We need our own NEMA 34 stepper motor for the axes of our CNC routers, and two customers who build textile machines and label printers want the same one. It runs open loop, straight onto a pulley or coupling. Think 20,000 a year, and it should cost us no more than about 50 euros built, wires included.

It has to drop into existing machines. The face is the usual 86 mm square with a 73.02 mm pilot and four M6 cap screws on a 69.6 mm square, and the fitter puts those screws in from the motor's side. Our couplings need a 14 mm h6 shaft standing 37 mm out, with a flat 25 mm long and 13 mm across. Behind the face there's 175 mm of length, and the axis can carry 6.5 kg. A cover sits right behind the motor, so the wires must leave sideways near the back, with at least 200 mm free, and a tug on them mustn't reach the windings. The driver is two-phase, 48 to 80 V DC, four screw terminals.

Performance: 1.8 degrees a step, 12.2 N m holding at 6.2 A a phase, 11 N m at 30 rpm, and it must still turn at 1,800 rpm for rapid moves. Keep rotor inertia under 5,000 g cm² so the axis starts and stops briskly. A belt pulls 220 N across the shaft, 20 mm from the face, and a coupling may push or pull 60 N along it. It'll sit at full current for hours, bolted to a thick aluminium plate in dusty air at up to 40 °C. Class B insulation, so 80 K of winding rise at most. No water.

## Design

## What the torque asks of an 86 mm square

At 1.8 degrees a step, the motor makes 200 steps a turn. Two phases give four steps a tooth pitch, so the rotor has 50 teeth. I choose a hybrid rotor: magnets between toothed iron cups.

Length is free up to 175 mm; width is not. Torque grows with rotor radius squared and inertia with its fourth power, so the rotor should be slim and long.

| Choice | Option | At the brief's limits |
|---|---|---|
| Rotor diameter | **48.8 mm** | about 4,650 g cm² |
| | 56 mm, shortened for equal torque | 4,650 × (56/48.8)² = 6,100 g cm²: too much |
| Rotor stacks | **three** | about 4.5 N m each; 167 mm body |
| | two | 9 N m: too weak |
| | four | 167 + 41.5 = 208.5 mm: too long, and near 7.6 kg |
| Magnets | **one a stack** | 1,240 mm² × about 1.06 T = 1.31 mWb for 35 mm of cups |
| | one for all | the same flux spread over 105 mm of cups |
| Frame | **bare stack between two bells** | 8 mm yoke, open to the air |
| | stack in a 3 mm tube | yoke falls to 5 mm |

At equal flux density, torque grows with the length of the cups. With 32 mm of cups a stack and 44 × 4 mm magnets of 1.2 mWb, I estimate 10.4 N m at 30 rpm and 11.9 N m holding when hot: both too little. Cups of 35 mm give 35/32 = 1.09 times as much, or 11.4 and 13 N m. The magnets are 46 × 5 mm to keep up the flux density, since 1.31/35 equals 1.2/32.

The stack is 133 mm long and each bell 17 mm. Behind the flange the body's corners are recessed, so a 10 mm screw head passes the R6 cove with 0.7 mm to spare.

## Eight poles that share the steps

Eight poles of six teeth stand 45 degrees apart, or 6.25 tooth pitches. Neighbouring poles are thus a quarter pitch out of step, which gives the two phases.

The cups on either side of a magnet must stand half a pitch apart. Each rotor sheet has a tang that runs in a shaft groove, and its teeth stand a quarter pitch off that tang. Turning a cup face down moves its teeth half a pitch, so one sheet shape serves both. The tang's 0.02 mm of play at 11 mm radius allows about 0.1 degree of error.

## Few turns, for speed and heat

Each pole carries 20 turns of 0.8 mm wire. A phase is four coils in series: 80 turns × 0.3 m = 24 m, or 0.82 ohm. More turns would raise inductance with their square and starve the motor of current at speed. At 1,800 rpm I expect 2 N m at best on 80 V, and 2 × 48/80 = 1.2 N m on 48 V.

Cold loss is 2 × 6.2² × 0.82 = 63 W, and about 87 W hot. On a plate of 0.7 K/W the iron rises 61 K and the copper about 15 K more: 116 °C in 40 °C air.

## Keeping a 0.1 mm air gap open

Torque needs a small gap, but the magnets pull an off-centre rotor further aside, by an estimated 14 to 16 kN per millimetre. A 23 mm shaft over the 147.5 mm bearing span resists with 76.8EI/L³ = 63 kN/mm, before the groove and bearings soften it. A 20 mm shaft would give 63 × (20/23)⁴ = 36 kN/mm, and could let the rotor touch the stator at the worst limits.

Each bell has a 48.99 mm spigot that enters the stator's 49 H6 bore. Spigot and bearing seat are turned in one chucking, each within 0.009 mm either way and true to each other within 0.02. The stator bore is honed; the rotor is ground on its shaft to 48.8 h6.

## Shaft loads and end play

The 14 mm shaft steps up to 15 mm for two 6202 bearings. The belt loads the front one with 220 × 177/147.5 = 264 N. The shaft is weakest at the inner end of its flat. Taken as 13 mm round, it sees 8 MPa in bending and 31 MPa in shear there, or √(8² + 3 × 31²) = 54 MPa together, far below 303's yield of some 200 MPa. In the 14.5 mm relief under the front bearing's rear edge, belt and torque make 45 MPa; even tripled for the notch, that stays below the fatigue limit of some 240 MPa.

A wave spring behind the rear bearing pushes the rotor forward with 110 N, so a 60 N push cannot lift it off the front seat. A shim picked from 0.1 to 1 mm takes up the stack's length.

## Sixteen wire ends, four leads

A ring-shaped board on the rear insulator links the coils and saves hand splicing. Coil ends wrap round sixteen pins. A cable tie straps the leads to the board, so a tug goes into board, pins and insulator. The coil ends share those pins: if a pull shifts one, closer peg holes must hold the board instead. The leads leave sideways through a grommet in the rear bell's open notch.

## Pieces and processes

At 20,000 a year and 50 euros, dies and moulds pay. Bells milled from plate would spend machine time on shapes that casting gives at once.

| Piece | Material | Process and what it asks |
|---|---|---|
| Bells | aluminium A380 | die-cast with draft; mating faces turned, screw holes drilled or tapped |
| Stator and rotor sheets | M400-50A, 0.5 mm | one progressive die; rotor discs come from the stator's bore; half-sheared pegs lock each stack |
| Slot liners, cover ring | PET film | die-cut; liners folded hot |
| End insulators | PA6-GF30 V0 | moulded, parted at the stack face |
| Junction board | FR4 | etched, drilled, routed |
| Grommet | EPDM | compression moulded, side pin for the hole |
| Shaft | stainless 303, so it does not short the magnets | turned, milled, ground |
| Stack spacers | aluminium 5052-H32 | stamped |
| Bearing spacer | aluminium 6061-T6 | turned from tube |

Bought: N42SH ring magnets, bearings, wire, pins, leads, cable tie, wave spring, shim, and four M4 × 157 screws with captive washers. At 2 N m each screw clamps with 2/(0.2 × 0.004) = 2.5 kN. Friction at about 40 mm radius then holds 10 kN × 0.15 × 0.04 = 60 N m, about five times the holding torque.

## Order of assembly and service

1. Stack the stator, paint it and hone the bore. Fit liners and insulators, then wind through the 2.6 mm slot mouths.
2. Fit and solder the wired board, slide up the grommet, varnish and bake.
3. Press the cups onto the shaft from the rear, with magnets and spacers slid on between them, and bond them. Grind the rotor, then magnetise it, so that no grinding dust clings. Slide on the bearing spacer and press on the bearings.
4. Lay cover ring, shim and spring in the rear bell, and set the stator on it.
5. Guide the rotor in on a jig, fit the front bell and tighten the screws crosswise.

Four screws open the motor for new bearings, but the rotor again needs the jig.

## Check against the brief

| Target | Verdict |
|---|---|
| Face, screws, shaft | met: 86 mm face, 73.02 mm pilot, 6.5 mm holes on 69.6 mm, 14 h6 shaft 37 mm out, flat 25 mm long and 13 mm across; only the wires and their grommet stand outside the square, the grommet by 1.9 mm |
| 175 mm, 6.5 kg | met: 167 mm, about 5.9 kg |
| 1.8 degrees | met: 4 × 50 steps |
| 12.2 N m holding | to be tested: estimated 13.5 cold and 13 with magnets at 100 °C |
| 11 N m at 30 rpm | to be tested: estimated 11.4 |
| 1,800 rpm on 48 to 80 V | to be tested at both; the buyer must say what torque rapid moves need |
| Inertia under 5,000 g cm² | met: about 4,650 |
| 220 N across | shaft strength met; air gap to be tested |
| 60 N along | met: 110 N spring inward, solid seat outward |
| Class B, 80 K rise | class B liners, class F wire; 76 K estimated on the plate; to be tested |
| Two-phase driver, four terminals | met: two phases, four leads |
| Side exit, 200 mm of wire | met: about 250 mm free |
| Tug on the wires, dust | to be tested; shielded bearings, no shaft seal; the rear bell's open 16 mm hole needs a plug if dust gets in |
| 50 euros | not costed, to be priced before release; the shared sheet die, cast bells, bare stack and board serve it |

The thin gap is the main trade-off. Under belt load its narrow side keeps an estimated 0.06 mm in a typical motor, but only 0.01 to 0.02 mm with every size at its worst limit. Such a motor must run hot under 220 N before release; if it rubs, the bells need closer limits. Torque also depends on sheets pressed to at least 97% iron. And the motor needs its plate: on a 1 K/W bracket, 40 + 95 + 15 = 150 °C is past class B's 130 °C, so the driver must lower the current there.

Before release, a hot sample must hold 12.2 N m and give 11 N m at 30 rpm. The estimates leave only 7% and 3% there, and 4 K in the winding's rise.

design.py (build123d, millimetres) builds the pieces and their assembly, and ends with product, the parts list, where each made piece names the folder of its shop programs. Its other words: bodies: what moves as one, the first standing still; joins: how the copies of a body hold; joints: a tree, each at 0 in the pose drawn; flexible: thin and springy; cables: drawn only; order: each copy with the way it comes from, and how far; show: about six seconds of the product at work; stands: false if it is held, hung or bolted down; mounted: what a wall, door or bench holds; in_place: wound, tied or threaded where it sits; carries: the load of its use; yearly: how many are made in a year; spec: the ratings, loads, sizes and flows of such a product; drives: what moves each axis; tools: tool points with their payload; tolerances: datums, sizes and fits that matter, by piece.

FILE: design.py
"""NEMA 34 two-phase hybrid stepper motor: 167 mm body, 1.8 degrees a step, 12.2 N m at 6.2 A.

Every piece is drawn with z along the shaft, toward its output end, and x toward the leads.
"""
from math import cos, radians, sin, tan

from build123d import *


# Frame
FRAME = 86
BELL_L = 17
STACK_L = 133
STACK_FRONT = -BELL_L
STACK_REAR = STACK_FRONT - STACK_L
STEP = 29  # from the middle to the corner recesses
LOBE_R = 4.5
COVE_R = 6
TIE_X, TIE_Y = FRAME / 2 - LOBE_R, STEP - LOBE_R  # a tie screw stands in the middle of a lobe
TIE_HOLE = 4.5

# Mounting face: NEMA 34
FLANGE_T = 10
FLANGE_R = 4
MOUNT_PITCH = 69.6
MOUNT_HOLE = 6.5
PILOT_D = 73.02
PILOT_H = 1.6
DISH_D = 55.6
DISH_FLOOR_D = 52.4
DISH_DEPTH = 1.4
SHAFT_HOLE = 18.5
POCKET_W = 9
POCKET_DEPTH = 4.5

# Die castings
STOCK = 0.5  # on faces that are turned
DRAFT = 1
CORE_DRAFT = 3
PIN_DRAFT = 1.5
CAST_R = 1
EDGE = 0.4  # lead-in chamfers
ROOM_AF = 76.8  # octagonal room for the coil ends
ROOM_DEPTH = 14
ROOM_R = 3
CORED_D, CORED_DEPTH = 4.5, 11  # lightens the lobes that take no screw
MOUNT_CORE, TIE_CORE, TAP_CORE = 5.8, 3.8, 3.2  # holes as cast
TAP_RELIEF_D, TAP_RELIEF = 5, 5  # cored behind each thread
NOTCH_W, NOTCH_WALL, NOTCH_RELIEF = 8, 3, 13.5  # seat of the grommet

# Stator iron: eight poles of six teeth
SHEET = 0.5
STATOR_SHEETS = round(STACK_L / SHEET)  # nominal: the die gauges the strip, and adds or drops sheets to hold the stack's length within 0.25
BORE = 49
POLES = 8
POLE_TEETH = 6
POLE_W = 10
SHOE_BACK = 28  # from the axis to the back of a pole shoe
YOKE = 35  # from the axis to the yoke
SLOT_MOUTH = 2.6  # passes the winding needle
SLOT_R = 1
TEETH = 50
TOOTH_PITCH = 360 / TEETH
GAP_W, GAP_FLOOR, GAP_DEPTH = 1.85, 0.9, 1.4  # between two teeth
LOCK_D, LOCK_H = 2, 0.25  # half-sheared interlock pegs
STATOR_LOCK_R = 37
SEAM_X, SEAM_R, SEAM_DEPTH = 17, 2, 0.15  # notches that run as fine lines along top and bottom

# Winding: 20 turns of 0.8 mm wire a pole, in three layers tight on the liner; a phase has 0.82 ohm and about 11 mH
# At 6.2 A a hot coil loses 11 W, and stands about 15 K above the iron.
WIRE = 0.86  # over its enamel
COIL_BUILD, COIL_EDGE = 2.4, 0.8
REVERSED_POLES = (2, 3, 6, 7)  # wound the other way round, so that the poles of each phase go north, south, north, south
TAIL_Y, TAIL_INSET, TAIL_RISE = 3, 1, 0.3  # where the wire's ends leave the coil
WRAP_TURNS = 2  # of each end round its pin

# Slot liners: oriented polyester film, class B
LINER_T = 0.25
LINER_TIP = 9.8  # from the middle of a pole to the edge of its liner
LINER_OUT = 1  # stands out past the sheets' edges at each end
LINER_L = STACK_L + 2 * LINER_OUT
LINER_PLAY = 0.2  # round the liner's ends, in the insulator

# End insulators
BAR_T, BAR_R = 1.6, 0.6  # the bed of a coil's end
WALL_T, WALL_H, WALL_W = 1.7, 3.8, 18
BLOCK_X, BLOCK_Y = 33.5, 8.6  # a terminal block fills each corner, clear of the coils
TONGUE_L, TONGUE_LEAD, TONGUE_PLAY = 3, 0.3, 0.1  # under each block; it centres the insulator and holds the liner to the yoke
PIN_D, PIN_L, PIN_TIP = 1.2, 7.5, 0.35
PIN_X, PIN_Y = 35.2, 10.4
PIN_SEAT_D, PIN_SEAT_L = PIN_D - 0.1, 3  # takes the pin's knurl
POST_D, POST_H = 3, 5.8
PEG_D, PEG_R, PEG_END_PLAY = 1.8, 38, 0.4
PEG_ANGLES = (67.5, 157.5, -157.5, -67.5)

# Junction board and leads
BOARD_T = 1.2
BOARD_AF, BOARD_R = 74.4, 0.5
BOARD_BORE = 52.5
BOARD_TAB_W = 10  # under the leads; the grommet stops against it
PEG_HOLE = PEG_D + 0.3
PIN_HOLE = PIN_D + 0.4
LEAD_HOLE = 1.6
LEAD_PAD_R, LEAD_PAD_ANGLE = 32.6, {"A": 45, "B": 28.5}
COVER_AF, COVER_BORE, COVER_T = 73, 54, 0.25
LEAD_D = 2  # AWG 18 in cross-linked insulation for 125 degrees C, about 300 long
LEAD_BEND, LEAD_LOOP = 6.5, 35
STRAP_W, STRAP_T, STRAP_X = 2.5, 1, 34.4  # a cable tie straps the four leads to the board, just inside the grommet
STRAP_SPAN = 2 * LEAD_D - 0.1  # bites into their insulation
STRAP_SLOT_L, STRAP_SLOT_W = 3, 1.4
STRAP_HEAD, STRAP_HEAD_H = 4.4, 3.6

LEAD_DEPTH = 9  # from the stack to the middle of the leads
GROMMET_W, GROMMET_T, GROMMET_R, GROMMET_CORNER = 13, 2, 0.6, 1
GROMMET_HOLE, GROMMET_MOUTH, GROMMET_FLARE = 4.3, 5.3, 60  # grips the four leads, which are 4.8 across; they go in at the flared mouth
GROMMET_LIP_W, GROMMET_LIP_L, GROMMET_LIP_T = 12, 13.5, 1.3
GROMMET_SQUEEZE, GROMMET_BEAD = 0.25, 0.6  # pressed in by the notch, and by the stack
GROMMET_SEAT = FRAME / 2 - 0.1  # on the bell's drafted side
GROMMET_INSIDE = GROMMET_SEAT - NOTCH_WALL - GROMMET_LIP_T

# Bearings: 6202-2Z
BEARING_BORE, BEARING_D, BEARING_W = 15, 35, 11
INNER_RING_D, OUTER_RING_BORE = 21.4, 30
BALL_D, BALL_CIRCLE = 6, 25.3
SEAT_D = BEARING_D + 0.01
SEAT_RELIEF_D, SEAT_RELIEF = 29, 0.8
FRONT_SEAT = -4  # the floor of the front seat
SPIGOT_D, SPIGOT_L = BORE - 0.01, 3  # centres a bell in the stator's bore, and the front bell in the lathe for its pilot
REGISTER_BAND, REGISTER_RUN_OUT = 0.009, 0.02  # seat and spigot: either way from their sizes, and true to each other
REAR_HOLE = 16
SHIM_D, SHIM_BORE, SHIM_T = 34.8, 25, 0.5  # picked from 0.1 to 1: takes up 0.25 of the stack and 0.15 of the turned lengths either way
WAVE_D, WAVE_BORE, WAVE_T, WAVES = 34.5, 28, 0.5, 3
WAVE_GAP, WAVE_PRESS = 1.2, 0.15  # fitted height, and how far it is drawn into each side

# Rotor
AIR_GAP = 0.1
ROTOR_D = BORE - 2 * AIR_GAP
ROTOR_BORE = 23  # the shaft is this thick to stand the magnets' side pull
ROTOR_STACKS = 3
CUP_SHEETS = 35  # nominal: sheets are added or dropped to hold the six cups together within 0.5
CUP_L = CUP_SHEETS * SHEET
MAGNET_D, MAGNET_BORE, MAGNET_T = 46, ROTOR_BORE + 0.2, 5
KEY_W, KEY_H = 4, 1.3  # a tang in each sheet's bore runs in the shaft's groove, and clocks the cup to about 0.1 degree
GROOVE_W, GROOVE_DEPTH = KEY_W + 0.02, 1.6
SPACER_D, SPACER_BORE, SPACER_T = 40, ROTOR_BORE + 0.2, 1.5
ROTOR_LOCK_R, ROTOR_LOCKS = 16, 4
INDEX_D, INDEX_R, INDEX_ANGLE = 3, 16, 20  # a gripper's holes; they stand askew of the tang, so they tell a cup's two faces apart
STACK_PITCH = 2 * CUP_L + MAGNET_T + SPACER_T
ROTOR_L = ROTOR_STACKS * STACK_PITCH - SPACER_T
ROTOR_FRONT = STACK_FRONT - (STACK_L - ROTOR_L) / 2
ROTOR_REAR = ROTOR_FRONT - ROTOR_L
CORE_END = ROTOR_REAR - 1.5  # beyond the cups, so that their length does not shift the rear bearing
SLEEVE_D, SLEEVE_BORE, SLEEVE_L, SLEEVE_EDGE = 21, BEARING_BORE + 0.1, 5, 0.3
FRONT_SHOULDER = FRONT_SEAT - BEARING_W
REAR_SHOULDER = CORE_END - SLEEVE_L
REAR_SEAT = REAR_SHOULDER - BEARING_W - WAVE_GAP - SHIM_T  # the floor of the rear seat

# Shaft
SHAFT_D, SHAFT_OUT = 14, 37  # h6, for a 14 mm coupling or pulley
FLAT_L, FLAT_DEPTH = 25, 1
FLAT_ANGLE = -2 * TOOTH_PITCH
TIP_CHAMFER, FLAT_CHAMFER = 0.6, 0.4
CENTRE_D, CENTRE_DEPTH = 3.3, 2.86  # 60 degree centre holes
JOURNAL_D = BEARING_BORE + 0.01  # k5
CORE_D = ROTOR_BORE + 0.03  # press fit in the cups
CORE_LEAD = 0.8
COLLAR_D = 24.5
NECK_D, NECK_L = 21.5, 2  # between collar and front bearing; clears the bearing's shield
RELIEF_W, RELIEF_DEPTH = 1.1, 0.25  # run-outs for the grinding wheel
SHAFT_END = REAR_SHOULDER - BEARING_W - 0.5

# Tie screws: M4, class 8.8, rolled to this length; head and captive spring washer to JIS B 1188; tightened to 2 N m
SCREW_D, SCREW_PITCH, SCREW_L, SCREW_THREAD = 4, 0.7, 157, 25
HEAD_D, HEAD_H = 7, 2.6
SHANK_D = 3.5  # the rolled thread stands above the shank and keeps the washer on
WASHER_D, WASHER_BORE, WASHER_T = 7, 3.7, 0.9

HALF_SLOT = 180 / POLES
TIES = [(Rot(0, 0, 90 * k) * Pos(TIE_X, -TIE_Y)).position for k in range(4)]
SPARE_LOBES = [(Rot(0, 0, 90 * k) * Pos(TIE_X, TIE_Y)).position for k in range(4)]
ON_FLOOR = (Align.CENTER, Align.CENTER, Align.MIN)
HANGING = (Align.CENTER, Align.CENTER, Align.MAX)


def slope(angle):
    return tan(radians(angle))


def polar(r, angle):
    return r * cos(radians(angle)), r * sin(radians(angle))


def outline():
    """The stepped square that the stack and both bells share."""
    with BuildSketch(mode=Mode.PRIVATE) as sketch:
        Rectangle(FRAME, 2 * STEP)
        Rectangle(2 * STEP, FRAME)
        fillet([v for v in sketch.vertices() if max(abs(v.X), abs(v.Y)) < STEP + 1], COVE_R)
        fillet([v for v in sketch.vertices() if max(abs(v.X), abs(v.Y)) > FRAME / 2 - 0.1], LOBE_R)
    return sketch.sketch


def octagon(across_flats, corner=0):
    with BuildSketch(mode=Mode.PRIVATE) as sketch:
        RegularPolygon(across_flats / 2, POLES, major_radius=False, rotation=HALF_SLOT)
        if corner:
            fillet(sketch.vertices(), corner)
    return sketch.sketch


def section(points):
    """A half section through the axis, from (radius, z) corners."""
    with BuildSketch(Plane.XZ, mode=Mode.PRIVATE) as sketch:
        with BuildLine():
            Polyline(points, close=True)
        make_face()
    return sketch.sketch


def by_slot(x, y):
    """A point beside a pole, x along it and y across, as seen from the next slot when that lies on +x."""
    c, s = polar(1, HALF_SLOT)
    return x * c + y * s, y * c - x * s


def slot_wall(inset=0, tip=LINER_TIP):
    """Corners of a winding slot's wall, from one pole shoe round to the next; the slot lies on +x."""
    side, shoe, yoke = POLE_W / 2 + inset, SHOE_BACK + inset, YOKE - inset
    half = [by_slot(shoe, tip), by_slot(shoe, side), by_slot(yoke, side)]
    return [*half, (yoke / cos(radians(HALF_SLOT)), 0), *[(u, -v) for u, v in reversed(half)]]


def slot_corners():
    """A winding slot with its mouth, which opens into the bore."""
    tip = SHOE_BACK * slope(HALF_SLOT) - SLOT_MOUTH / 2 / cos(radians(HALF_SLOT))
    return [(BORE / 2 - 2, -SLOT_MOUTH / 2), *slot_wall(0, tip), (BORE / 2 - 2, SLOT_MOUTH / 2)]


def gap_corners(radius, way, past=GAP_DEPTH / 2):
    """The gap between two teeth on +x; way is +1 where it cuts outward from that radius, -1 inward. It runs past the teeth's tips."""
    mouth, floor = radius - way * past, radius + way * GAP_DEPTH
    wide = GAP_W + (GAP_W - GAP_FLOOR) * past / GAP_DEPTH
    return [(mouth, -way * wide / 2), (floor, -way * GAP_FLOOR / 2), (floor, way * GAP_FLOOR / 2), (mouth, way * wide / 2)]


def slot_corner(inner, outer, side):
    """A band in the back corner of the slot on +x, from inner to outer along the poles, and side from their middles."""
    ends = [by_slot(inner, side), by_slot(outer, side)]
    apex = [(x / cos(radians(HALF_SLOT)), 0) for x in (inner, outer)]
    with BuildSketch(mode=Mode.PRIVATE) as sketch:
        Polygon(apex[0], *ends, apex[1], *[(u, -v) for u, v in reversed(ends)], align=None)
    return sketch.sketch


def grommet_outline(width, flare=0):
    """A D that stands on the stack's face, seen from the leads' side."""
    with BuildSketch(mode=Mode.PRIVATE) as sketch:
        with BuildLine():
            r, top = width / 2, width / 2 + LEAD_DEPTH * slope(flare)
            Polyline((-r, -LEAD_DEPTH), (-top, 0), (top, 0), (r, -LEAD_DEPTH))
            ThreePointArc((r, -LEAD_DEPTH), (0, -LEAD_DEPTH - r), (-r, -LEAD_DEPTH))
        make_face()
    return sketch.sketch


def coil_room(floor):
    """The core that leaves room for the coil ends round a bearing boss. The rim lies at z = 0, the floor below."""
    tip, root = SPIGOT_L + STOCK, -ROOM_DEPTH
    boss_r, seat_r = SPIGOT_D / 2 + 0.35, SEAT_D / 2 - 0.3
    with BuildPart(mode=Mode.PRIVATE) as core:
        with BuildSketch(Plane.XY.offset(tip)):
            add(octagon(ROOM_AF + 2 * tip * slope(CORE_DRAFT), ROOM_R))
        extrude(amount=root - tip, taper=CORE_DRAFT)
        revolve(section([(0, tip), (boss_r, tip), (boss_r + (tip - root) * slope(PIN_DRAFT), root), (0, root)]), Axis.Z, mode=Mode.SUBTRACT)
        fillet(core.edges().group_by(Axis.Z)[0], CAST_R)
        # bearing seat as cast, with a relief that clears the inner ring
        low, relief = floor + STOCK, floor - SEAT_RELIEF
        seat_low = seat_r - (tip - low) * slope(PIN_DRAFT)
        with BuildSketch(Plane.XZ) as seat:
            Polygon((0, relief), (SEAT_RELIEF_D / 2 - 0.5, relief), (SEAT_RELIEF_D / 2, low), (seat_low, low), (seat_r, tip), (0, tip), align=None)
            fillet([v for v in seat.vertices() if v.X > 0 and v.Y < tip and v.X != SEAT_RELIEF_D / 2], 0.6)
        revolve(axis=Axis.Z)
        with Locations(Plane.XY.offset(tip)):
            Box(2 * FRAME, 2 * FRAME, STOCK, align=ON_FLOOR)
    return core.part


def core_pin(d, depth, blind=False):
    """A tapered die pin that points down from z = 0."""
    with BuildPart(mode=Mode.PRIVATE) as pin:
        Cone(d / 2 - depth * slope(PIN_DRAFT), d / 2, depth, align=HANGING)
        if blind:
            fillet(pin.edges().sort_by(Axis.Z)[0], CAST_R)
    return pin.part


def register_cut(floor):
    """What the lathe takes off a bell in one chucking: rim (z = 0), spigot and bearing seat."""
    spigot, seat, top = SPIGOT_D / 2, SEAT_D / 2, SPIGOT_L
    return section([(0, floor), (seat, floor), (seat, top - EDGE), (seat + EDGE, top), (spigot - EDGE, top), (spigot, top - EDGE), (spigot, -STOCK),
                    (spigot + 2, -STOCK), (spigot + 2, 0), (FRAME, 0), (FRAME, top + 2), (0, top + 2)])


FRONT_RIM = Pos(0, 0, STACK_FRONT) * Rot(180, 0, 0)  # looks from the front bell into the stack


def front_casting():
    pilot_r = PILOT_D / 2 + STOCK
    with BuildPart(mode=Mode.PRIVATE) as bell:
        # flange and neck, drafted both ways from the parting at the flange's back
        with BuildSketch(Plane.XY.offset(-FLANGE_T)):
            RectangleRounded(FRAME, FRAME, FLANGE_R)
        extrude(amount=FLANGE_T + STOCK, taper=DRAFT)
        with BuildSketch(Plane.XY.offset(-FLANGE_T)):
            add(outline())
        extrude(amount=FLANGE_T - BELL_L - STOCK, taper=DRAFT)
        with Locations((0, 0, STACK_FRONT)):
            Cylinder(SPIGOT_D / 2 + 2, SPIGOT_L + STOCK, align=HANGING)
        # pilot and its dish
        revolve(section([(0, 0), (pilot_r, 0), (pilot_r - 0.15, PILOT_H), (0, PILOT_H)]), Axis.Z)
        revolve(section([(0, PILOT_H - DISH_DEPTH), (DISH_FLOOR_D / 2, PILOT_H - DISH_DEPTH), (DISH_D / 2, PILOT_H), (0, PILOT_H)]), Axis.Z, mode=Mode.SUBTRACT)
        fillet([e for e in bell.edges().filter_by(GeomType.CIRCLE) if DISH_FLOOR_D / 2 - 0.1 < e.radius < DISH_D / 2 + 0.1 and e.center().Z > 0], CAST_R)
        # screw pockets, open to the edge
        with BuildSketch(Plane.XY.offset(STOCK)):
            with PolarLocations(0, 4):
                with Locations((TIE_X + POCKET_W / 2, -TIE_Y)):
                    SlotCenterToCenter(POCKET_W, POCKET_W + 2 * (POCKET_DEPTH + STOCK) * slope(CORE_DRAFT))
        extrude(amount=-POCKET_DEPTH - STOCK, taper=CORE_DRAFT, mode=Mode.SUBTRACT)
        walls = bell.edges().filter_by(GeomType.LINE).filter_by_position(Axis.Z, 1 - POCKET_DEPTH, -1)
        fillet([e for e in walls if max(abs(e.center().X), abs(e.center().Y)) > FRAME / 2 - 0.5], CAST_R)
        add(FRONT_RIM * coil_room(STACK_FRONT - FRONT_SEAT), mode=Mode.SUBTRACT)
        # cored holes
        with Locations((0, 0, PILOT_H)):
            add(core_pin(SHAFT_HOLE - 0.6, PILOT_H - FRONT_SEAT), mode=Mode.SUBTRACT)
        with Locations((0, 0, STOCK)):
            with GridLocations(MOUNT_PITCH, MOUNT_PITCH, 2, 2):
                add(core_pin(MOUNT_CORE, FLANGE_T + STOCK), mode=Mode.SUBTRACT)
        with Locations((0, 0, STACK_FRONT - STOCK)):
            with Locations(*TIES):
                add(core_pin(TIE_CORE, BELL_L + STOCK - POCKET_DEPTH), rotation=(180, 0, 0), mode=Mode.SUBTRACT)
            with Locations(*SPARE_LOBES):
                add(core_pin(CORED_D, CORED_DEPTH, blind=True), rotation=(180, 0, 0), mode=Mode.SUBTRACT)
    return bell.part


def make_front_bell():
    pilot = PILOT_D / 2
    with BuildPart() as bell:
        add(front_casting())
        revolve(FRONT_RIM * register_cut(STACK_FRONT - FRONT_SEAT), Axis.Z, mode=Mode.SUBTRACT)
        # turned flange face and pilot; the pilot's top and the dish stay as cast
        revolve(section([(pilot, 0), (FRAME, 0), (FRAME, PILOT_H + EDGE), (pilot - 2 * EDGE, PILOT_H + EDGE), (pilot, PILOT_H - EDGE)]), Axis.Z, mode=Mode.SUBTRACT)
        Hole(SHAFT_HOLE / 2)
        with GridLocations(MOUNT_PITCH, MOUNT_PITCH, 2, 2):
            Hole(MOUNT_HOLE / 2)
        with Locations(*TIES):
            Hole(TIE_HOLE / 2)
    return bell.part


def rear_envelope():
    """The rear bell's outside, drafted from the parting at its rim."""
    with BuildPart(mode=Mode.PRIVATE) as body:
        with BuildSketch(Plane.XY.offset(STOCK)):
            add(outline())
        extrude(amount=-BELL_L - STOCK, taper=DRAFT)
        fillet(body.edges().group_by(Axis.Z)[0], CAST_R / 2)
        with Locations((0, 0, -BELL_L)):
            with Locations(*TIES):
                add(core_pin(TAP_RELIEF_D, TAP_RELIEF), rotation=(180, 0, 0), mode=Mode.SUBTRACT)
    return body.part


def rear_casting():
    with BuildPart(mode=Mode.PRIVATE) as bell:
        add(rear_envelope())
        Cylinder(SPIGOT_D / 2 + 2, SPIGOT_L + STOCK, align=ON_FLOOR)
        add(coil_room(REAR_SEAT - STACK_REAR), mode=Mode.SUBTRACT)
        # notch for the grommet, and a relief for its inner lip
        with BuildSketch(Plane.YZ.offset(YOKE)):
            add(grommet_outline(NOTCH_W, CORE_DRAFT))
            Polygon(*[(side * (NOTCH_W / 2 + (LEAD_DEPTH + z) * slope(CORE_DRAFT)), z) for side, z in ((-1, 0), (1, 0), (1, 1), (-1, 1))], align=None)
        extrude(amount=FRAME / 4, mode=Mode.SUBTRACT)
        with BuildSketch(Plane.XY.offset(STOCK)):
            with Locations((FRAME / 2 - NOTCH_WALL + 0.1, 0)):
                RectangleRounded(8, NOTCH_RELIEF, CAST_R, align=(Align.MAX, Align.CENTER))
        extrude(amount=-ROOM_DEPTH - STOCK, taper=PIN_DRAFT, mode=Mode.SUBTRACT)
        # cored holes
        with Locations((0, 0, REAR_SEAT - STACK_REAR)):
            add(core_pin(REAR_HOLE, BELL_L / 2), mode=Mode.SUBTRACT)
        with Locations((0, 0, STOCK)):
            with Locations(*TIES):
                add(core_pin(TAP_CORE, BELL_L + STOCK - TAP_RELIEF), mode=Mode.SUBTRACT)
            with Locations(*SPARE_LOBES):
                add(core_pin(CORED_D, CORED_DEPTH, blind=True), mode=Mode.SUBTRACT)
    return bell.part


def make_rear_bell():
    with BuildPart() as bell:
        add(rear_casting())
        revolve(register_cut(REAR_SEAT - STACK_REAR), Axis.Z, mode=Mode.SUBTRACT)
        with Locations(*TIES):
            CounterSinkHole(SCREW_D / 2, SCREW_D / 2 + EDGE, counter_sink_angle=90)  # M4 through
    return bell.part


STATOR_GAPS = [360 / POLES * pole + TOOTH_PITCH * (k - (POLE_TEETH - 2) / 2) for pole in range(POLES) for k in range(POLE_TEETH - 1)]
STATOR_LOCKS = [polar(STATOR_LOCK_R, 360 / POLES * k) for k in range(POLES)]
SEAMS = [(x * SEAM_X, y * (FRAME / 2 + SEAM_R - SEAM_DEPTH)) for x in (-1, 1) for y in (-1, 1)]
# The teeth stand a quarter pitch off the tang, so a cup turned face down is half a pitch on.
ROTOR_GAPS = [TOOTH_PITCH * (k + 0.25) for k in range(TEETH)]
CUP_LOCKS = [polar(ROTOR_LOCK_R, 360 / ROTOR_LOCKS * (k + 0.5)) for k in range(ROTOR_LOCKS)]
INDEX_HOLES = [polar(INDEX_R, INDEX_ANGLE + a) for a in (0, 180)]


def stator_sketch():
    with BuildSketch(mode=Mode.PRIVATE) as slot:
        Polygon(*slot_corners(), align=None)
        fillet([v for v in slot.vertices() if abs(v.Y) > SLOT_MOUTH or v.X > YOKE], SLOT_R)
    with BuildSketch(mode=Mode.PRIVATE) as sheet:
        add(outline())
        Circle(BORE / 2, mode=Mode.SUBTRACT)
        with PolarLocations(0, POLES, HALF_SLOT):
            add(slot.sketch, mode=Mode.SUBTRACT)
        with Locations(*[Rot(0, 0, a) for a in STATOR_GAPS]):
            Polygon(*gap_corners(BORE / 2, 1), align=None, mode=Mode.SUBTRACT)
        with Locations(*TIES, *SPARE_LOBES):
            Circle(TIE_HOLE / 2, mode=Mode.SUBTRACT)
        with Locations(*SEAMS):
            Circle(SEAM_R, mode=Mode.SUBTRACT)
    return sheet.sketch


def rotor_sketch():
    with BuildSketch(mode=Mode.PRIVATE) as sheet:
        Circle(ROTOR_D / 2)
        Circle(ROTOR_BORE / 2, mode=Mode.SUBTRACT)
        with Locations((ROTOR_BORE / 2, 0)):
            Rectangle(2 * KEY_H, KEY_W)
        with PolarLocations(0, TEETH, ROTOR_GAPS[0]):
            Polygon(*gap_corners(ROTOR_D / 2, -1), align=None, mode=Mode.SUBTRACT)
        with Locations(*INDEX_HOLES):
            Circle(INDEX_D / 2, mode=Mode.SUBTRACT)
    return sheet.sketch


def lamination(sketch, locks, pierced=False):
    """One sheet. Its pegs enter the pits of the next; the last sheet of a stack has holes for them."""
    with BuildPart() as sheet:
        extrude(sketch, SHEET, dir=(0, 0, 1))
        with Locations(*locks):
            Cylinder(LOCK_D / 2, SHEET if pierced else LOCK_H, align=ON_FLOOR, mode=Mode.SUBTRACT)
            if not pierced:
                with Locations((0, 0, SHEET)):
                    Cylinder(LOCK_D / 2, LOCK_H, align=ON_FLOOR)
    return sheet.part


def make_stator_lamination():
    """The disc that drops out of its bore is a rotor sheet."""
    return lamination(stator_sketch(), STATOR_LOCKS)


def make_stator_end_lamination():
    return lamination(stator_sketch(), STATOR_LOCKS, pierced=True)


def make_rotor_lamination():
    return lamination(rotor_sketch(), CUP_LOCKS)


def make_rotor_end_lamination():
    return lamination(rotor_sketch(), CUP_LOCKS, pierced=True)


def make_slot_liner():
    """Folded film for the slot on +x, about the middle of the stack. Its ends are notched for the insulators' blocks."""
    with BuildPart() as liner:
        with BuildSketch():
            with BuildLine():
                back, front = slot_wall(), slot_wall(LINER_T)
                FilletPolyline(back, radius=SLOT_R)
                FilletPolyline(front, radius=SLOT_R - LINER_T)
                Line(back[0], front[0])
                Line(back[-1], front[-1])
            make_face()
        extrude(amount=LINER_L / 2, both=True)
        with BuildSketch(*[Plane.XY.offset(side * LINER_L / 2) for side in (-1, 1)]):
            add(slot_corner(BLOCK_X, YOKE + 1, BLOCK_Y - LINER_PLAY))
        extrude(amount=LINER_OUT + LINER_PLAY, both=True, mode=Mode.SUBTRACT)
    return liner.part


PEGS = [polar(PEG_R, a) for a in PEG_ANGLES]
PINS = [(Rot(0, 0, 360 / POLES * k) * Pos(PIN_X, side * PIN_Y)).position for k in range(POLES) for side in (-1, 1)]
INSULATOR_RIM = YOKE + LINER_PLAY + WALL_T


def make_end_insulator():
    """Lies on the stack at z = 0, round the liners' ends: a bed and two walls for each coil end, blocks for the pins, pegs for the board."""
    inner_wall, outer_wall = SHOE_BACK - LINER_PLAY - WALL_T / 2, YOKE + LINER_PLAY
    peg_l = ROOM_DEPTH - COVER_T - PEG_END_PLAY - POST_H - BOARD_T
    with BuildPart() as frame:
        extrude(octagon(2 * INSULATOR_RIM, 2), WALL_H, taper=DRAFT)
        with BuildSketch(Plane.XY.offset(WALL_H)):
            add(octagon(2 * (outer_wall + WALL_H * slope(DRAFT))))
        extrude(amount=-WALL_H, taper=DRAFT, mode=Mode.SUBTRACT)
        with BuildSketch():
            with PolarLocations(inner_wall, POLES):
                Rectangle(WALL_T, WALL_W)
            with PolarLocations(0, POLES, HALF_SLOT):
                add(slot_corner(BLOCK_X, outer_wall + WALL_T / 2, BLOCK_Y))
        extrude(amount=WALL_H, taper=DRAFT)
        with BuildSketch(*[Plane.YZ.rotated((0, 0, 360 / POLES * k)).offset(inner_wall) for k in range(POLES)]) as bed:
            Rectangle(POLE_W - 2 * LINER_PLAY, BAR_T, align=(Align.CENTER, Align.MIN))
            fillet(bed.vertices().group_by(Axis.Y)[-1], BAR_R)
        extrude(amount=outer_wall + WALL_T / 2 - inner_wall)
        with BuildSketch():
            with PolarLocations(0, POLES, HALF_SLOT):
                add(slot_corner(BLOCK_X, YOKE - LINER_T - TONGUE_PLAY, BLOCK_Y))
        extrude(amount=TONGUE_L, dir=(0, 0, -1))
        chamfer(frame.edges().group_by(Axis.Z)[0], TONGUE_LEAD)
        with Locations((0, 0, WALL_H)):
            with Locations(*PINS):
                CounterSinkHole(PIN_SEAT_D / 2, PIN_SEAT_D / 2 + TONGUE_LEAD, PIN_SEAT_L, counter_sink_angle=90)
            with Locations(*PEGS):
                Cone(POST_D / 2, POST_D / 2 - (POST_H - WALL_H) * slope(DRAFT), POST_H - WALL_H, align=ON_FLOOR)
        with Locations(*PEGS):
            with Locations((0, 0, POST_H)):
                Cylinder(PEG_D / 2, BOARD_T, align=ON_FLOOR)
            with Locations((0, 0, POST_H + BOARD_T)):
                Cone(PEG_D / 2, PEG_D / 2 - peg_l * slope(2 * DRAFT), peg_l, align=ON_FLOOR)
    return frame.part


def make_terminal_pin():
    # the knurl on its foot is drawn plain
    with BuildPart() as pin:
        Cylinder(PIN_D / 2, PIN_L, align=ON_FLOOR)
        chamfer(pin.edges().filter_by(GeomType.CIRCLE), PIN_TIP)
    return pin.part


def winding(crossed):
    """The coil of the pole on +x, about the middle of the stack. Each end is wrapped on a pin of the rear insulator."""
    # the twenty turns are one solid, and so is each wrap
    width, length = POLE_W + 2 * LINER_T, STACK_L + 2 * BAR_T
    inner, outer = SHOE_BACK + LINER_T, YOKE - LINER_T
    level = -length / 2 - COIL_BUILD - TAIL_RISE
    with BuildPart() as coil:
        with BuildSketch(Plane.YZ.offset(inner)):
            RectangleRounded(width + 2 * COIL_BUILD, length + 2 * COIL_BUILD, BAR_R + COIL_BUILD)
            RectangleRounded(width, length, BAR_R, mode=Mode.SUBTRACT)
        extrude(amount=outer - inner)
        fillet(coil.edges().group_by(Axis.X)[0] + coil.edges().group_by(Axis.X)[-1], COIL_EDGE)
        for side, x in ((1, inner + TAIL_INSET), (-1, outer - TAIL_INSET)):
            start, pin = Vector(x, (-side if crossed else side) * TAIL_Y, level), Vector(PIN_X, side * PIN_Y, level)
            with BuildSketch(Plane(start, z_dir=pin - start)):
                Circle(WIRE / 2)
            extrude(amount=(pin - start).length)
        with Locations(*[(PIN_X, side * PIN_Y, -STACK_L / 2 - WALL_H) for side in (-1, 1)]):
            Cylinder(PIN_D / 2 + WIRE, WRAP_TURNS * WIRE, align=HANGING)
            Hole(PIN_D / 2)
    return coil.part


def make_coil():
    """Each end goes to the pin on its own side of the pole."""
    return winding(crossed=False)


def make_reversed_coil():
    """Wound the other way round: each end crosses the pole to the far pin, so the same current makes the opposite pole."""
    return winding(crossed=True)


LEAD_PADS = {(phase, side): polar(LEAD_PAD_R, side * angle) for phase, angle in LEAD_PAD_ANGLE.items() for side in (-1, 1)}


def board_outline():
    with BuildSketch(mode=Mode.PRIVATE) as sketch:
        add(octagon(BOARD_AF, 2))
        Rectangle(GROMMET_INSIDE, BOARD_TAB_W, align=(Align.MIN, Align.CENTER))
        fillet([v for v in sketch.vertices() if abs(v.Y) < BOARD_TAB_W / 2 + 0.1 and v.X > 0], BOARD_R)
        Circle(BOARD_BORE / 2, mode=Mode.SUBTRACT)
        with Locations(*[(STRAP_X, side * (STRAP_SPAN + STRAP_SLOT_W) / 2) for side in (-1, 1)]):
            RectangleRounded(STRAP_SLOT_L, STRAP_SLOT_W, BOARD_R, mode=Mode.SUBTRACT)
    return sketch.sketch


def make_junction_board():
    with BuildPart() as board:
        extrude(board_outline(), BOARD_T)
        with Locations(*PEGS):
            Hole(PEG_HOLE / 2)
        with Locations(*PINS):
            Hole(PIN_HOLE / 2)
        with Locations(*LEAD_PADS.values()):
            Hole(LEAD_HOLE / 2)
    return board.part


def make_cable_tie():
    """Drawn tight round the board, whose underside is z = 0, and the four leads; its tail is cut off."""
    height = BOARD_T + STRAP_SPAN
    with BuildPart() as tie:
        with BuildSketch(Plane.YZ):
            with Locations((0, height / 2)):
                RectangleRounded(STRAP_SPAN + 2 * STRAP_T, height + 2 * STRAP_T, STRAP_T)
                Rectangle(STRAP_SPAN, height, mode=Mode.SUBTRACT)
        extrude(amount=STRAP_W / 2, both=True)
        fillet(tie.edges().group_by(Axis.X)[0] + tie.edges().group_by(Axis.X)[-1], STRAP_T / 4)
        with Locations((0, STRAP_SPAN / 2, height)):
            Box(STRAP_HEAD, STRAP_HEAD_H, STRAP_HEAD, align=(Align.CENTER, Align.MIN, Align.CENTER))
    return tie.part


def make_cover_ring():
    """Insulates the board's solder joints from the rear bell."""
    with BuildPart() as ring:
        with BuildSketch():
            add(octagon(COVER_AF, ROOM_R))
            Circle(COVER_BORE / 2, mode=Mode.SUBTRACT)
        extrude(amount=COVER_T)
    return ring.part


def make_grommet():
    """Its outer flange bears on x = 0, its flat side lies against the stack at z = 0."""
    with BuildPart() as grommet:
        with BuildSketch(Plane.YZ) as flange:
            add(grommet_outline(GROMMET_W))
            fillet(flange.vertices().group_by(Axis.Y)[-1], GROMMET_CORNER)
        extrude(amount=GROMMET_T)
        fillet(grommet.edges().group_by(Axis.X)[-1], GROMMET_R)
        with BuildSketch(Plane.YZ):
            add(grommet_outline(NOTCH_W + 2 * GROMMET_SQUEEZE, CORE_DRAFT))
        extrude(amount=-NOTCH_WALL)
        with BuildSketch(Plane.YZ.offset(-NOTCH_WALL)) as lip:
            Rectangle(GROMMET_LIP_W, GROMMET_LIP_L, align=(Align.CENTER, Align.MAX))
            fillet(lip.vertices().group_by(Axis.Y)[0], 2)
        extrude(amount=-GROMMET_LIP_T)
        with Locations(Plane.XZ * Pos(-NOTCH_WALL / 2, 0)):
            Cylinder(GROMMET_BEAD, NOTCH_W)
        with Locations(Plane.YZ.offset(GROMMET_T) * Pos(0, -LEAD_DEPTH)):
            CounterSinkHole(GROMMET_HOLE / 2, GROMMET_MOUTH / 2, counter_sink_angle=GROMMET_FLARE)
    return grommet.part


def shaft_profile():
    """(radius, z) from the output end to the rear end."""
    out, journal, neck, collar, core = SHAFT_D / 2, JOURNAL_D / 2, NECK_D / 2, COLLAR_D / 2, CORE_D / 2
    return [
        (out - TIP_CHAMFER, SHAFT_OUT), (out, SHAFT_OUT - TIP_CHAMFER), (out, journal - out), (journal, 0),
        (journal, FRONT_SHOULDER + RELIEF_W), (journal - RELIEF_DEPTH, FRONT_SHOULDER + RELIEF_W), (journal - RELIEF_DEPTH, FRONT_SHOULDER),
        (neck, FRONT_SHOULDER), (neck, FRONT_SHOULDER - NECK_L), (collar, FRONT_SHOULDER - NECK_L), (collar, ROTOR_FRONT),
        (core - RELIEF_DEPTH, ROTOR_FRONT), (core - RELIEF_DEPTH, ROTOR_FRONT - RELIEF_W), (core, ROTOR_FRONT - RELIEF_W),
        (core, CORE_END + CORE_LEAD), (core - CORE_LEAD, CORE_END),
        (journal - RELIEF_DEPTH, CORE_END), (journal - RELIEF_DEPTH, CORE_END - RELIEF_W), (journal, CORE_END - RELIEF_W),
        (journal, SHAFT_END + EDGE), (journal - EDGE, SHAFT_END),
    ]


def make_shaft():
    with BuildPart() as shaft:
        revolve(section([(0, SHAFT_OUT - CENTRE_DEPTH), (CENTRE_D / 2, SHAFT_OUT), *shaft_profile(), (CENTRE_D / 2, SHAFT_END), (0, SHAFT_END + CENTRE_DEPTH)]), Axis.Z)
        with Locations((SHAFT_D / 2 - FLAT_DEPTH, 0, SHAFT_OUT - FLAT_L)):
            Box(SHAFT_D, SHAFT_D, FLAT_L, align=(Align.MIN, Align.CENTER, Align.MIN), mode=Mode.SUBTRACT)
        chamfer(shaft.edges().filter_by(GeomType.LINE).filter_by(Axis.Y).sort_by(Axis.Z)[-1], FLAT_CHAMFER)
        # groove for the cups' tangs; they enter its flared mouth before the press fit grips
        with BuildSketch(Plane.ZY.offset(GROOVE_DEPTH - ROTOR_BORE / 2)):
            with Locations(((ROTOR_FRONT + CORE_END) / 2, 0)):
                SlotCenterToCenter(ROTOR_FRONT - CORE_END, GROOVE_W)
            with Locations((CORE_END, 0)):
                RegularPolygon(GROOVE_W / 2 + EDGE, 4)
        extrude(amount=-COLLAR_D / 2, mode=Mode.SUBTRACT)
    return shaft.part


def ring(d, bore, length, edge=0):
    with BuildPart() as part:
        with BuildSketch():
            Circle(d / 2)
            Circle(bore / 2, mode=Mode.SUBTRACT)
        extrude(amount=length)
        if edge:
            chamfer(part.edges().filter_by(GeomType.CIRCLE), edge)
    return part.part


def make_magnet():
    return ring(MAGNET_D, MAGNET_BORE, MAGNET_T, 0.2)


def make_stack_spacer():
    return ring(SPACER_D, SPACER_BORE, SPACER_T)


def make_bearing_spacer():
    return ring(SLEEVE_D, SLEEVE_BORE, SLEEVE_L, SLEEVE_EDGE)


def make_bearing_inner_ring():
    with BuildPart() as inner:
        add(ring(INNER_RING_D, BEARING_BORE, BEARING_W, 0.3))
        with Locations((0, 0, BEARING_W / 2)):
            Torus(BALL_CIRCLE / 2, BALL_D / 2 + 0.02, mode=Mode.SUBTRACT)
    return inner.part


def make_bearing_outer_ring():
    # with both shields; the row of balls is one ring
    with BuildPart() as outer:
        add(ring(BEARING_D, INNER_RING_D + 0.1, BEARING_W, 0.3))
        with Locations((0, 0, 0), (0, 0, BEARING_W)):
            Cylinder(OUTER_RING_BORE / 2, 0.8, mode=Mode.SUBTRACT)
        with Locations((0, 0, BEARING_W / 2)):
            Torus(BALL_CIRCLE / 2, BALL_D / 2)
    return outer.part


def make_shim():
    return ring(SHIM_D, SHIM_BORE, SHIM_T)


def make_wave_spring():
    """2.3 mm high when free; it pushes the rotor forward with about 110 N, and lies flat before the rotor can touch the rear bell."""
    rise = WAVE_GAP + 2 * WAVE_PRESS - WAVE_T
    rims = [Edge.make_spline([(*polar(d / 2, a), rise * (1 + cos(radians(WAVES * a))) / 2) for a in range(0, 360, 15)], periodic=True) for d in (WAVE_BORE, WAVE_D)]
    with BuildPart() as spring:
        add(Solid.extrude(Face.make_surface_from_curves(*rims), (0, 0, WAVE_T)))
    return spring.part


def make_tie_screw():
    with BuildPart() as screw:
        with BuildSketch(Plane.XZ):
            with BuildLine():
                r, shank, head, run_out = SCREW_D / 2, SHANK_D / 2, HEAD_D / 2, SCREW_THREAD - SCREW_L
                Polyline((0, HEAD_H), (0, -SCREW_L), (r - EDGE, -SCREW_L), (r, EDGE - SCREW_L), (r, run_out), (shank, run_out + SCREW_PITCH),
                         (shank, 0), (head, 0), (head, HEAD_H / 3))
                EllipticalCenterArc((0, HEAD_H / 3), head, HEAD_H * 2 / 3, start_angle=0, arc_size=90)
            make_face()
        revolve(axis=Axis.Z)
        # cross recess, size 2
        with BuildSketch(Plane.XZ, Plane.YZ):
            Polygon((-0.7, 0.4), (0.7, 0.4), (2.2, HEAD_H), (-2.2, HEAD_H), align=None)
        extrude(amount=0.45, both=True, mode=Mode.SUBTRACT)
        with Locations((0, 0, 0.4)):
            Cone(0.5, 1.3, HEAD_H, align=ON_FLOOR, mode=Mode.SUBTRACT)
    return screw.part


def make_lock_washer():
    """Pressed flat."""
    with BuildPart() as washer:
        add(ring(WASHER_D, WASHER_BORE, WASHER_T))
        Box(WASHER_D, 0.4, 3 * WASHER_T, align=(Align.MAX, Align.CENTER, Align.CENTER), mode=Mode.SUBTRACT)
    return washer.part

# The motor lies on its side: shaft toward +x, leads toward +y.
MOTOR = Location(Plane((0, 0, FRAME / 2), x_dir=(0, 1, 0), z_dir=(1, 0, 0)))
ROTOR = MOTOR * Rot(0, 0, FLAT_ANGLE)
FLIP = Rot(180, 0, 0)
REAR = MOTOR * Pos(0, 0, STACK_REAR)
BOARD = REAR * FLIP * Pos(0, 0, POST_H)
WINDINGS = [REAR * Pos(0, 0, STACK_L / 2) * Rot(0, 0, 360 / POLES * k) for k in range(POLES)]
MAGNETS = [ROTOR * Pos(0, 0, ROTOR_FRONT - CUP_L - MAGNET_T / 2 - k * STACK_PITCH) for k in range(ROTOR_STACKS)]
# North cups face forward and south cups backward, all with their tangs in the groove. The middle magnet is reversed, so that like poles face each other.
CUP_POLES = "NSSNNS"
CUP_MIDDLES = [middle * Pos(0, 0, side * (MAGNET_T + CUP_L) / 2) for middle in MAGNETS for side in (1, -1)]
CUPS = [middle * (Location() if pole == "N" else FLIP) * Pos(0, 0, -CUP_L / 2) for middle, pole in zip(CUP_MIDDLES, CUP_POLES)]

if __name__ == "__main__":
    stator_sheet, rotor_sheet, end_sheet = make_stator_lamination(), make_rotor_lamination(), make_rotor_end_lamination()
    liner, insulator, pin, coil, reversed_coil = make_slot_liner(), make_end_insulator(), make_terminal_pin(), make_coil(), make_reversed_coil()
    magnet, spacer = make_magnet(), make_stack_spacer()
    inner_ring, outer_ring, screw, washer = make_bearing_inner_ring(), make_bearing_outer_ring(), make_tie_screw(), make_lock_washer()
    bearings = (FRONT_SHOULDER, REAR_SHOULDER - BEARING_W)
    assembly = Compound(children=[
        MOTOR * make_front_bell(),  # Front bell-1
        REAR * make_rear_bell(),  # Rear bell-1
        *[REAR * Pos(0, 0, k * SHEET) * stator_sheet for k in range(STATOR_SHEETS - 1)],  # Stator lamination
        MOTOR * Pos(0, 0, STACK_FRONT - SHEET) * make_stator_end_lamination(),  # Stator end lamination-1
        *[place * Rot(0, 0, HALF_SLOT) * liner for place in WINDINGS],  # Slot liner
        MOTOR * Pos(0, 0, STACK_FRONT) * insulator,  # End insulator-1
        REAR * FLIP * insulator,  # End insulator-2
        *[REAR * Pos(place) * FLIP * Pos(0, 0, WALL_H - PIN_SEAT_L) * pin for place in PINS],  # Terminal pin
        *[place * coil for k, place in enumerate(WINDINGS) if k not in REVERSED_POLES],  # Coil
        *[WINDINGS[k] * reversed_coil for k in REVERSED_POLES],  # Reversed coil
        BOARD * make_junction_board(),  # Junction board-1
        BOARD * Pos(STRAP_X, 0) * make_cable_tie(),  # Cable tie-1
        REAR * Pos(0, 0, -ROOM_DEPTH) * make_cover_ring(),  # Cover ring-1
        REAR * Pos(GROMMET_SEAT, 0, 0) * make_grommet(),  # Grommet-1
        ROTOR * make_shaft(),  # Shaft-1
        *[cup * Pos(0, 0, k * SHEET) * rotor_sheet for cup in CUPS for k in range(CUP_SHEETS - 1)],  # Rotor lamination
        *[cup * Pos(0, 0, CUP_L - SHEET) * end_sheet for cup in CUPS],  # Rotor end lamination
        *[middle * Pos(0, 0, -MAGNET_T / 2) * magnet for middle in MAGNETS],  # Magnet
        *[middle * Pos(0, 0, -(STACK_PITCH + SPACER_T) / 2) * spacer for middle in MAGNETS[:-1]],  # Stack spacer
        ROTOR * Pos(0, 0, REAR_SHOULDER) * make_bearing_spacer(),  # Bearing spacer-1
        *[ROTOR * Pos(0, 0, z) * inner_ring for z in bearings],  # Bearing inner ring
        *[MOTOR * Pos(0, 0, z) * outer_ring for z in bearings],  # Bearing outer ring
        MOTOR * Pos(0, 0, REAR_SEAT) * make_shim(),  # Shim-1
        MOTOR * Pos(0, 0, REAR_SEAT + SHIM_T - WAVE_PRESS) * make_wave_spring(),  # Wave spring-1
        *[MOTOR * Rot(0, 0, 90 * k) * Pos(TIE_X, -TIE_Y, -POCKET_DEPTH) * washer for k in range(4)],  # Lock washer
        *[MOTOR * Pos(tie) * Pos(0, 0, WASHER_T - POCKET_DEPTH) * screw for tie in TIES],  # Tie screw
    ])


def copies(name, count, first=1):
    return [f"{name}-{k}" for k in range(first, first + count)]


def one_by_one(names, way, travel):
    return [{"put": [name], "from": way, "travel": travel} for name in names]


def bonded(sheets):
    return [[a, b, "glue"] for a, b in zip(sheets, sheets[1:])]


def cup_group(k):
    """A cup is stacked in the die."""
    first, *others = CUP_STACKS[k]
    return {"group": f"cup {k + 1}", "steps": [{"put": [first]}, *one_by_one(others, FORWARD if CUP_POLES[k] == "N" else BACK, 2)]}


def register_fits(rim, way):
    """A bell's spigot and bearing seat; the spigot stands on the rim, along way."""
    spigot, seat = [0, SPIGOT_D / 2, rim + way * SPIGOT_L / 2], [0, SEAT_D / 2, rim - way * BEARING_W / 2]
    band = [-REGISTER_BAND, REGISTER_BAND]
    return {"datums": [[0, (ROOM_AF + FRAME) / 4, rim], seat],
            "features": [{"at": seat, "size": band}, {"at": spigot, "size": band, "position": REGISTER_RUN_OUT}]}


def air_gap_fit(d, size):
    """The tips of a sheet's teeth, honed or ground with its stack."""
    return {"features": [{"at": [0, 0, SHEET / 2], "d": d, "size": size}]}


def lead(phase, side, colour):
    """From its pad on the board through the cable tie and the grommet, down to the floor and along it; side is +1 for the upper pair."""
    half, deep = LEAD_D / 2, phase == "A"
    x = STACK_REAR - LEAD_DEPTH + (-half if deep else half)
    z = FRAME / 2 + side * half
    strap = STRAP_X - STRAP_W / 2
    # the stripped end, soldered into the pad's hole, is not drawn
    # inside, each lead swings aside over the board; phase A lies on phase B, and passes its end
    pad_y, pad_z = LEAD_PADS[phase, side]
    if deep:
        inside = [([x + 1.2, pad_y, FRAME / 2 + pad_z], [-0.3, 0.45, -side])]
    else:
        inside = [([x, pad_y, FRAME / 2 + pad_z], [0, -0.35, -side])]
    for angle in (90, 45, 0):
        c, s = polar(1, angle)
        inside.append(([x, strap - LEAD_BEND * s, z + side * LEAD_BEND * (1 - c)], [0, c, -side * s]))
    # outside, the four fan out into a row, which turns back on the floor
    lane = (2 * deep + (side > 0) - 1.5) * (LEAD_D + 0.3)
    row = STACK_REAR - LEAD_DEPTH - lane
    outside = [
        ([x, GROMMET_INSIDE, z], [0, 1, 0]),
        ([x, FRAME / 2 + GROMMET_T, z], [0, 1, 0]),
        ([(x + row) / 2, 53 + side * half, 36 + side * half / 4], [-lane / 25, 0.25, -1]),
        ([row, 57 + side * half / 2, 23], [0, 0.45, -1]),
        ([row, 70, 8], [0, 1, -0.6]),
        ([row, 100, half], [0, 1, 0]),
        ([row + lane - LEAD_LOOP, 100 + LEAD_LOOP - lane, half], [-1, 0, 0]),
        ([row + 2 * (lane - LEAD_LOOP), 100, half], [0, -1, 0]),
        ([row + 2 * (lane - LEAD_LOOP), 20, half], [0, -1, 0]),
    ]
    return {"d": LEAD_D, "finish": f"{colour} plastic", "through": [["frame", point, way] for point, way in inside + outside]}


FORWARD, BACK = [1, 0, 0], [-1, 0, 0]
STATOR_STACK = [*copies("Stator lamination", STATOR_SHEETS - 1), "Stator end lamination-1"]
CUP_STACKS = [[*copies("Rotor lamination", CUP_SHEETS - 1, 1 + k * (CUP_SHEETS - 1)), f"Rotor end lamination-{k + 1}"] for k in range(len(CUPS))]
LINERS, TERMINALS = copies("Slot liner", POLES), copies("Terminal pin", len(PINS))
FORWARD_POLES = [k for k in range(POLES) if k not in REVERSED_POLES]
COILS = [f"Reversed coil-{REVERSED_POLES.index(k) + 1}" if k in REVERSED_POLES else f"Coil-{FORWARD_POLES.index(k) + 1}" for k in range(POLES)]  # by pole
ROTOR_PACK = [*(name for sheets in CUP_STACKS for name in sheets), *copies("Magnet", ROTOR_STACKS), *copies("Stack spacer", ROTOR_STACKS - 1)]
# the sheets of each cup that lie toward the front and toward the rear
CUP_FACES = [(cup[-1], cup[0]) if pole == "N" else (cup[0], cup[-1]) for cup, pole in zip(CUP_STACKS, CUP_POLES)]
ROTOR_ORDER = [name for k in range(ROTOR_STACKS) for name in (f"Stack spacer-{k}", f"@cup {2 * k + 1}", f"Magnet-{k + 1}", f"@cup {2 * k + 2}")][1:]
IRON = "electrical steel M400-50A"
BEARING = "BEARING 6202"
WINDING = "enamelled copper winding wire 0.8 mm, class F, 20 turns {}, 0.205 ohm, 6.2 A"
SCREW = "cross-recess pan head screw with captive spring washer, JIS B 1188 M4x157, class 8.8"

product = {
    "name": "NEMA 34 hybrid stepper motor, 167 mm, 12.2 N m",
    "yearly": 20000,
    "pieces": {
        "Front bell": {"folder": "front_bell", "material": "aluminium A380", "finish": "aluminium"},
        "Rear bell": {"folder": "rear_bell", "material": "aluminium A380", "finish": "aluminium"},
        "Stator lamination": {"folder": "stator_lamination", "material": IRON, "finish": "black paint"},
        "Stator end lamination": {"folder": "stator_end_lamination", "material": IRON, "finish": "black paint"},
        "Slot liner": {"folder": "slot_liner", "material": "PET", "finish": "white plastic"},
        "End insulator": {"folder": "end_insulator", "material": "PA6-GF30 V0", "finish": "white plastic"},
        "Terminal pin": {"bought": "knurled solder pin 1.2 x 7.5, tinned brass", "material": "brass", "finish": "tin", "grams": 0.07},
        "Coil": {"bought": WINDING.format("clockwise"), "material": "copper", "finish": "copper", "grams": 27},
        "Reversed coil": {"bought": WINDING.format("anticlockwise"), "material": "copper", "finish": "copper", "grams": 27},
        "Junction board": {"folder": "junction_board", "material": "FR4", "finish": "green"},
        "Cable tie": {"bought": "cable tie 100 x 2.5, heat-stabilised nylon for 125 C, 80 N", "material": "PA6", "finish": "black plastic", "grams": 0.15, "flexible": True},
        "Cover ring": {"folder": "cover_ring", "material": "PET", "finish": "white plastic"},
        "Grommet": {"folder": "grommet", "material": "rubber EPDM", "finish": "black rubber"},
        "Shaft": {"folder": "shaft", "material": "stainless steel 303", "finish": "stainless steel"},
        "Rotor lamination": {"folder": "rotor_lamination", "material": IRON, "finish": "steel"},
        "Rotor end lamination": {"folder": "rotor_end_lamination", "material": IRON, "finish": "steel"},
        "Magnet": {"bought": "NdFeB ring magnet N42SH 46 x 23.2 x 5, axial", "material": "NdFeB", "finish": "nickel", "grams": 46},
        "Stack spacer": {"folder": "stack_spacer", "material": "aluminium 5052-H32", "finish": "aluminium"},
        "Bearing spacer": {"folder": "bearing_spacer", "material": "aluminium 6061-T6", "finish": "aluminium"},
        "Bearing inner ring": {"bought": BEARING, "grams": 12},
        "Bearing outer ring": {"bought": BEARING, "grams": 33},
        "Shim": {"bought": "shim ring DIN 988 25 x 35 x 0.5", "material": "steel", "finish": "steel", "grams": 1.8},
        "Wave spring": {"bought": "wave spring washer 34.5 x 28 x 0.5, free height 2.3, 110 N", "material": "spring steel", "finish": "blackened steel", "grams": 1.3, "flexible": True},
        "Lock washer": {"bought": SCREW, "material": "spring steel", "finish": "zinc steel", "grams": 0.2},
        "Tie screw": {"bought": SCREW, "material": "steel", "finish": "zinc steel", "grams": 13,
                      "threads": [{"male": True, "d": SCREW_D, "pitch": SCREW_PITCH, "from": [0, 0, SCREW_THREAD - SCREW_L], "to": [0, 0, -SCREW_L]}]},
    },
    "bodies": {"frame": ["Front bell-1"], "rotor": ["Shaft-1", *ROTOR_PACK, "Bearing spacer-1", *copies("Bearing inner ring", 2)]},
    "joins": [
        # The sheets hold by their pegs, pressed home in the die; only the baked varnish of the wound stator is listed
        *bonded(STATOR_STACK),
        *[[liner, "Stator lamination-2", "glue"] for liner in LINERS],
        ["End insulator-1", "Stator end lamination-1", "glue"],
        ["End insulator-2", "Stator lamination-1", "glue"],
        *[[coil, insulator, "glue"] for coil in COILS for insulator in copies("End insulator", 2)],
        *[[coil, LINERS[k - side], "glue"] for k, coil in enumerate(COILS) for side in (0, 1)],
        # The pins carry the board, and the board takes a pull on the leads from the cable tie
        *[[pin, "End insulator-2", "press"] for pin in TERMINALS],
        *[[pin, COILS[k // 2], "solder"] for k, pin in enumerate(TERMINALS)],
        *[[pin, "Junction board-1", "solder"] for pin in TERMINALS],
        ["Cable tie-1", "Junction board-1", "tie"],
        # Every sheet of a cup grips the shaft, and the next sheet by its pegs; one press a cup and the rotor's resin are listed
        *[[cup[0], "Shaft-1", "press"] for cup in CUP_STACKS],
        *[join for cup in CUP_STACKS for join in bonded(cup)],
        *[[f"Magnet-{k // 2 + 1}", faces[1 - k % 2], "glue"] for k, faces in enumerate(CUP_FACES)],
        *[[f"Stack spacer-{(k + 1) // 2}", CUP_FACES[k][k % 2], "glue"] for k in range(1, len(CUPS) - 1)],
        *[[inner, "Shaft-1", "press"] for inner in copies("Bearing inner ring", 2)],
    ],
    "joints": [{"name": "shaft", "type": "hinge", "on": "frame", "moves": "rotor", "at": [0, 0, FRAME / 2], "axis": FORWARD}],
    # Peak is the holding torque, rated the torque at 30 rpm; it falls with speed, to about 2 N m at 1800 rpm on 80 V
    "drives": [{"joint": "shaft", "by": ["Stator lamination-140", "Rotor lamination-80"], "rated": 11, "peak": 12.2, "speed": 10800, "brake": False}],
    "tools": [{"on": "Shaft-1", "at": [20, 0, FRAME / 2], "payload_kg": 22}],
    # Supply: the machine's two-phase chopper driver, 48 to 80 V DC, 6.2 A a phase; it limits the current, and the stop circuit cuts it.
    # The frame is earthed through its bare flange and the machine's four bolts.
    # Poles count from 0 at the leads, toward the top. The board enters every coil at the same one of its two pins.
    # Phase A: first H-bridge, red lead, board, poles 6 (reversed), 4, 2 (reversed), 0 in series, green lead; 0.82 ohm, 5.1 V.
    # Phase B: second H-bridge, blue lead, board, poles 7 (reversed), 5, 3 (reversed), 1 in series, yellow lead; 0.82 ohm, 5.1 V.
    # There is no brake, encoder, sensor or fan.
    "cables": [lead("A", 1, "#1fae96"), lead("A", -1, "red"), lead("B", 1, "yellow"), lead("B", -1, "blue")],
    "order": [
        # On the bench the leads' inner ends are pushed through the grommet, soldered to the board and strapped down; leads are no step
        {"group": "harness", "steps": [{"put": ["Junction board-1"]}, {"put": ["Cable tie-1"], "in_place": "tied"}]},
        {"group": "terminals", "steps": [{"put": ["End insulator-2"]}, {"put": TERMINALS, "from": BACK, "travel": 5}]},
        {"group": "stator", "steps": [
            {"put": STATOR_STACK[:1]},
            *one_by_one(STATOR_STACK[1:], FORWARD, 2),
            {"put": LINERS, "from": FORWARD, "travel": LINER_L + 5},
            {"put": ["End insulator-1"], "from": FORWARD, "travel": 10},
            {"put": ["@terminals"], "from": BACK, "travel": 10},
            {"put": COILS, "in_place": "wound"},
            # The long pegs lead the board onto the pins; then the grommet is slid up the leads to the board's tab
            {"put": ["@harness"], "from": BACK, "travel": 12},
            {"put": ["Grommet-1"], "from": [0, 1, 0], "travel": 10},
        ]},
        *[cup_group(k) for k in range(len(CUPS))],
        # Before its bearings go on, the rotor is ground, then magnetised stack by stack; no step says so
        {"group": "rotor", "steps": [
            {"put": ["Shaft-1"]},
            *one_by_one([*ROTOR_ORDER, "Bearing spacer-1"], BACK, ROTOR_FRONT - SHAFT_END + 5),
            {"put": ["Bearing inner ring-1", "Bearing outer ring-1"], "from": FORWARD, "travel": 60},
            {"put": ["Bearing inner ring-2", "Bearing outer ring-2"], "from": BACK, "travel": 20},
        ]},
        {"put": ["Rear bell-1"]},
        *one_by_one(["Cover ring-1", "Shim-1", "Wave spring-1"], FORWARD, 25),
        # The grommet, with the leads in it, enters the bell's open notch as the stator goes on
        {"put": ["@stator"], "from": FORWARD, "travel": 25},
        {"put": ["@rotor"], "from": FORWARD, "travel": 167},
        {"put": ["Front bell-1"], "from": FORWARD, "travel": 65},
        *[{"put": [f"Tie screw-{k}", f"Lock washer-{k}"], "from": FORWARD, "travel": SCREW_L + 5} for k in (1, 3, 2, 4)],
    ],
    "show": [
        *[{"move": {"shaft": 90 * k}, "seconds": 0.6} for k in range(1, 5)],
        {"move": {"shaft": 1080}, "seconds": 2, "steady": True},
        {"move": {"shaft": 0}, "seconds": 2},
    ],
    # These fits keep the rotor off the stator against the magnets' side pull
    "tolerances": {
        "Front bell": register_fits(STACK_FRONT, -1),
        "Rear bell": register_fits(0, 1),
        "Stator lamination": air_gap_fit(BORE, "H6"),
        "Stator end lamination": air_gap_fit(BORE, "H6"),
        "Rotor lamination": air_gap_fit(ROTOR_D, "h6"),
        "Rotor end lamination": air_gap_fit(ROTOR_D, "h6"),
    },
    "carries": [{"on": ["Shaft-1"], "newtons": 220}],
    "stands": False,
    "mounted": ["Front bell-1"],
    "spec": {
        "size": [2 * BELL_L + STACK_L + SHAFT_OUT, None, FRAME],
        "grams": 5900,
        "mates": [["Front bell-1", "NEMA 34"]],
        "volts": 80,
        "watts": 63,
        "loads": [
            {"on": "Shaft-1", "newtons": 220, "way": [0, 0, -1], "at": [20, 0, FRAME / 2]},
            {"on": "Shaft-1", "newtons": 60, "way": BACK, "at": [SHAFT_OUT, 0, FRAME / 2]},
            {"joint": "shaft", "newton_metres": 12.2},
        ],
    },
}
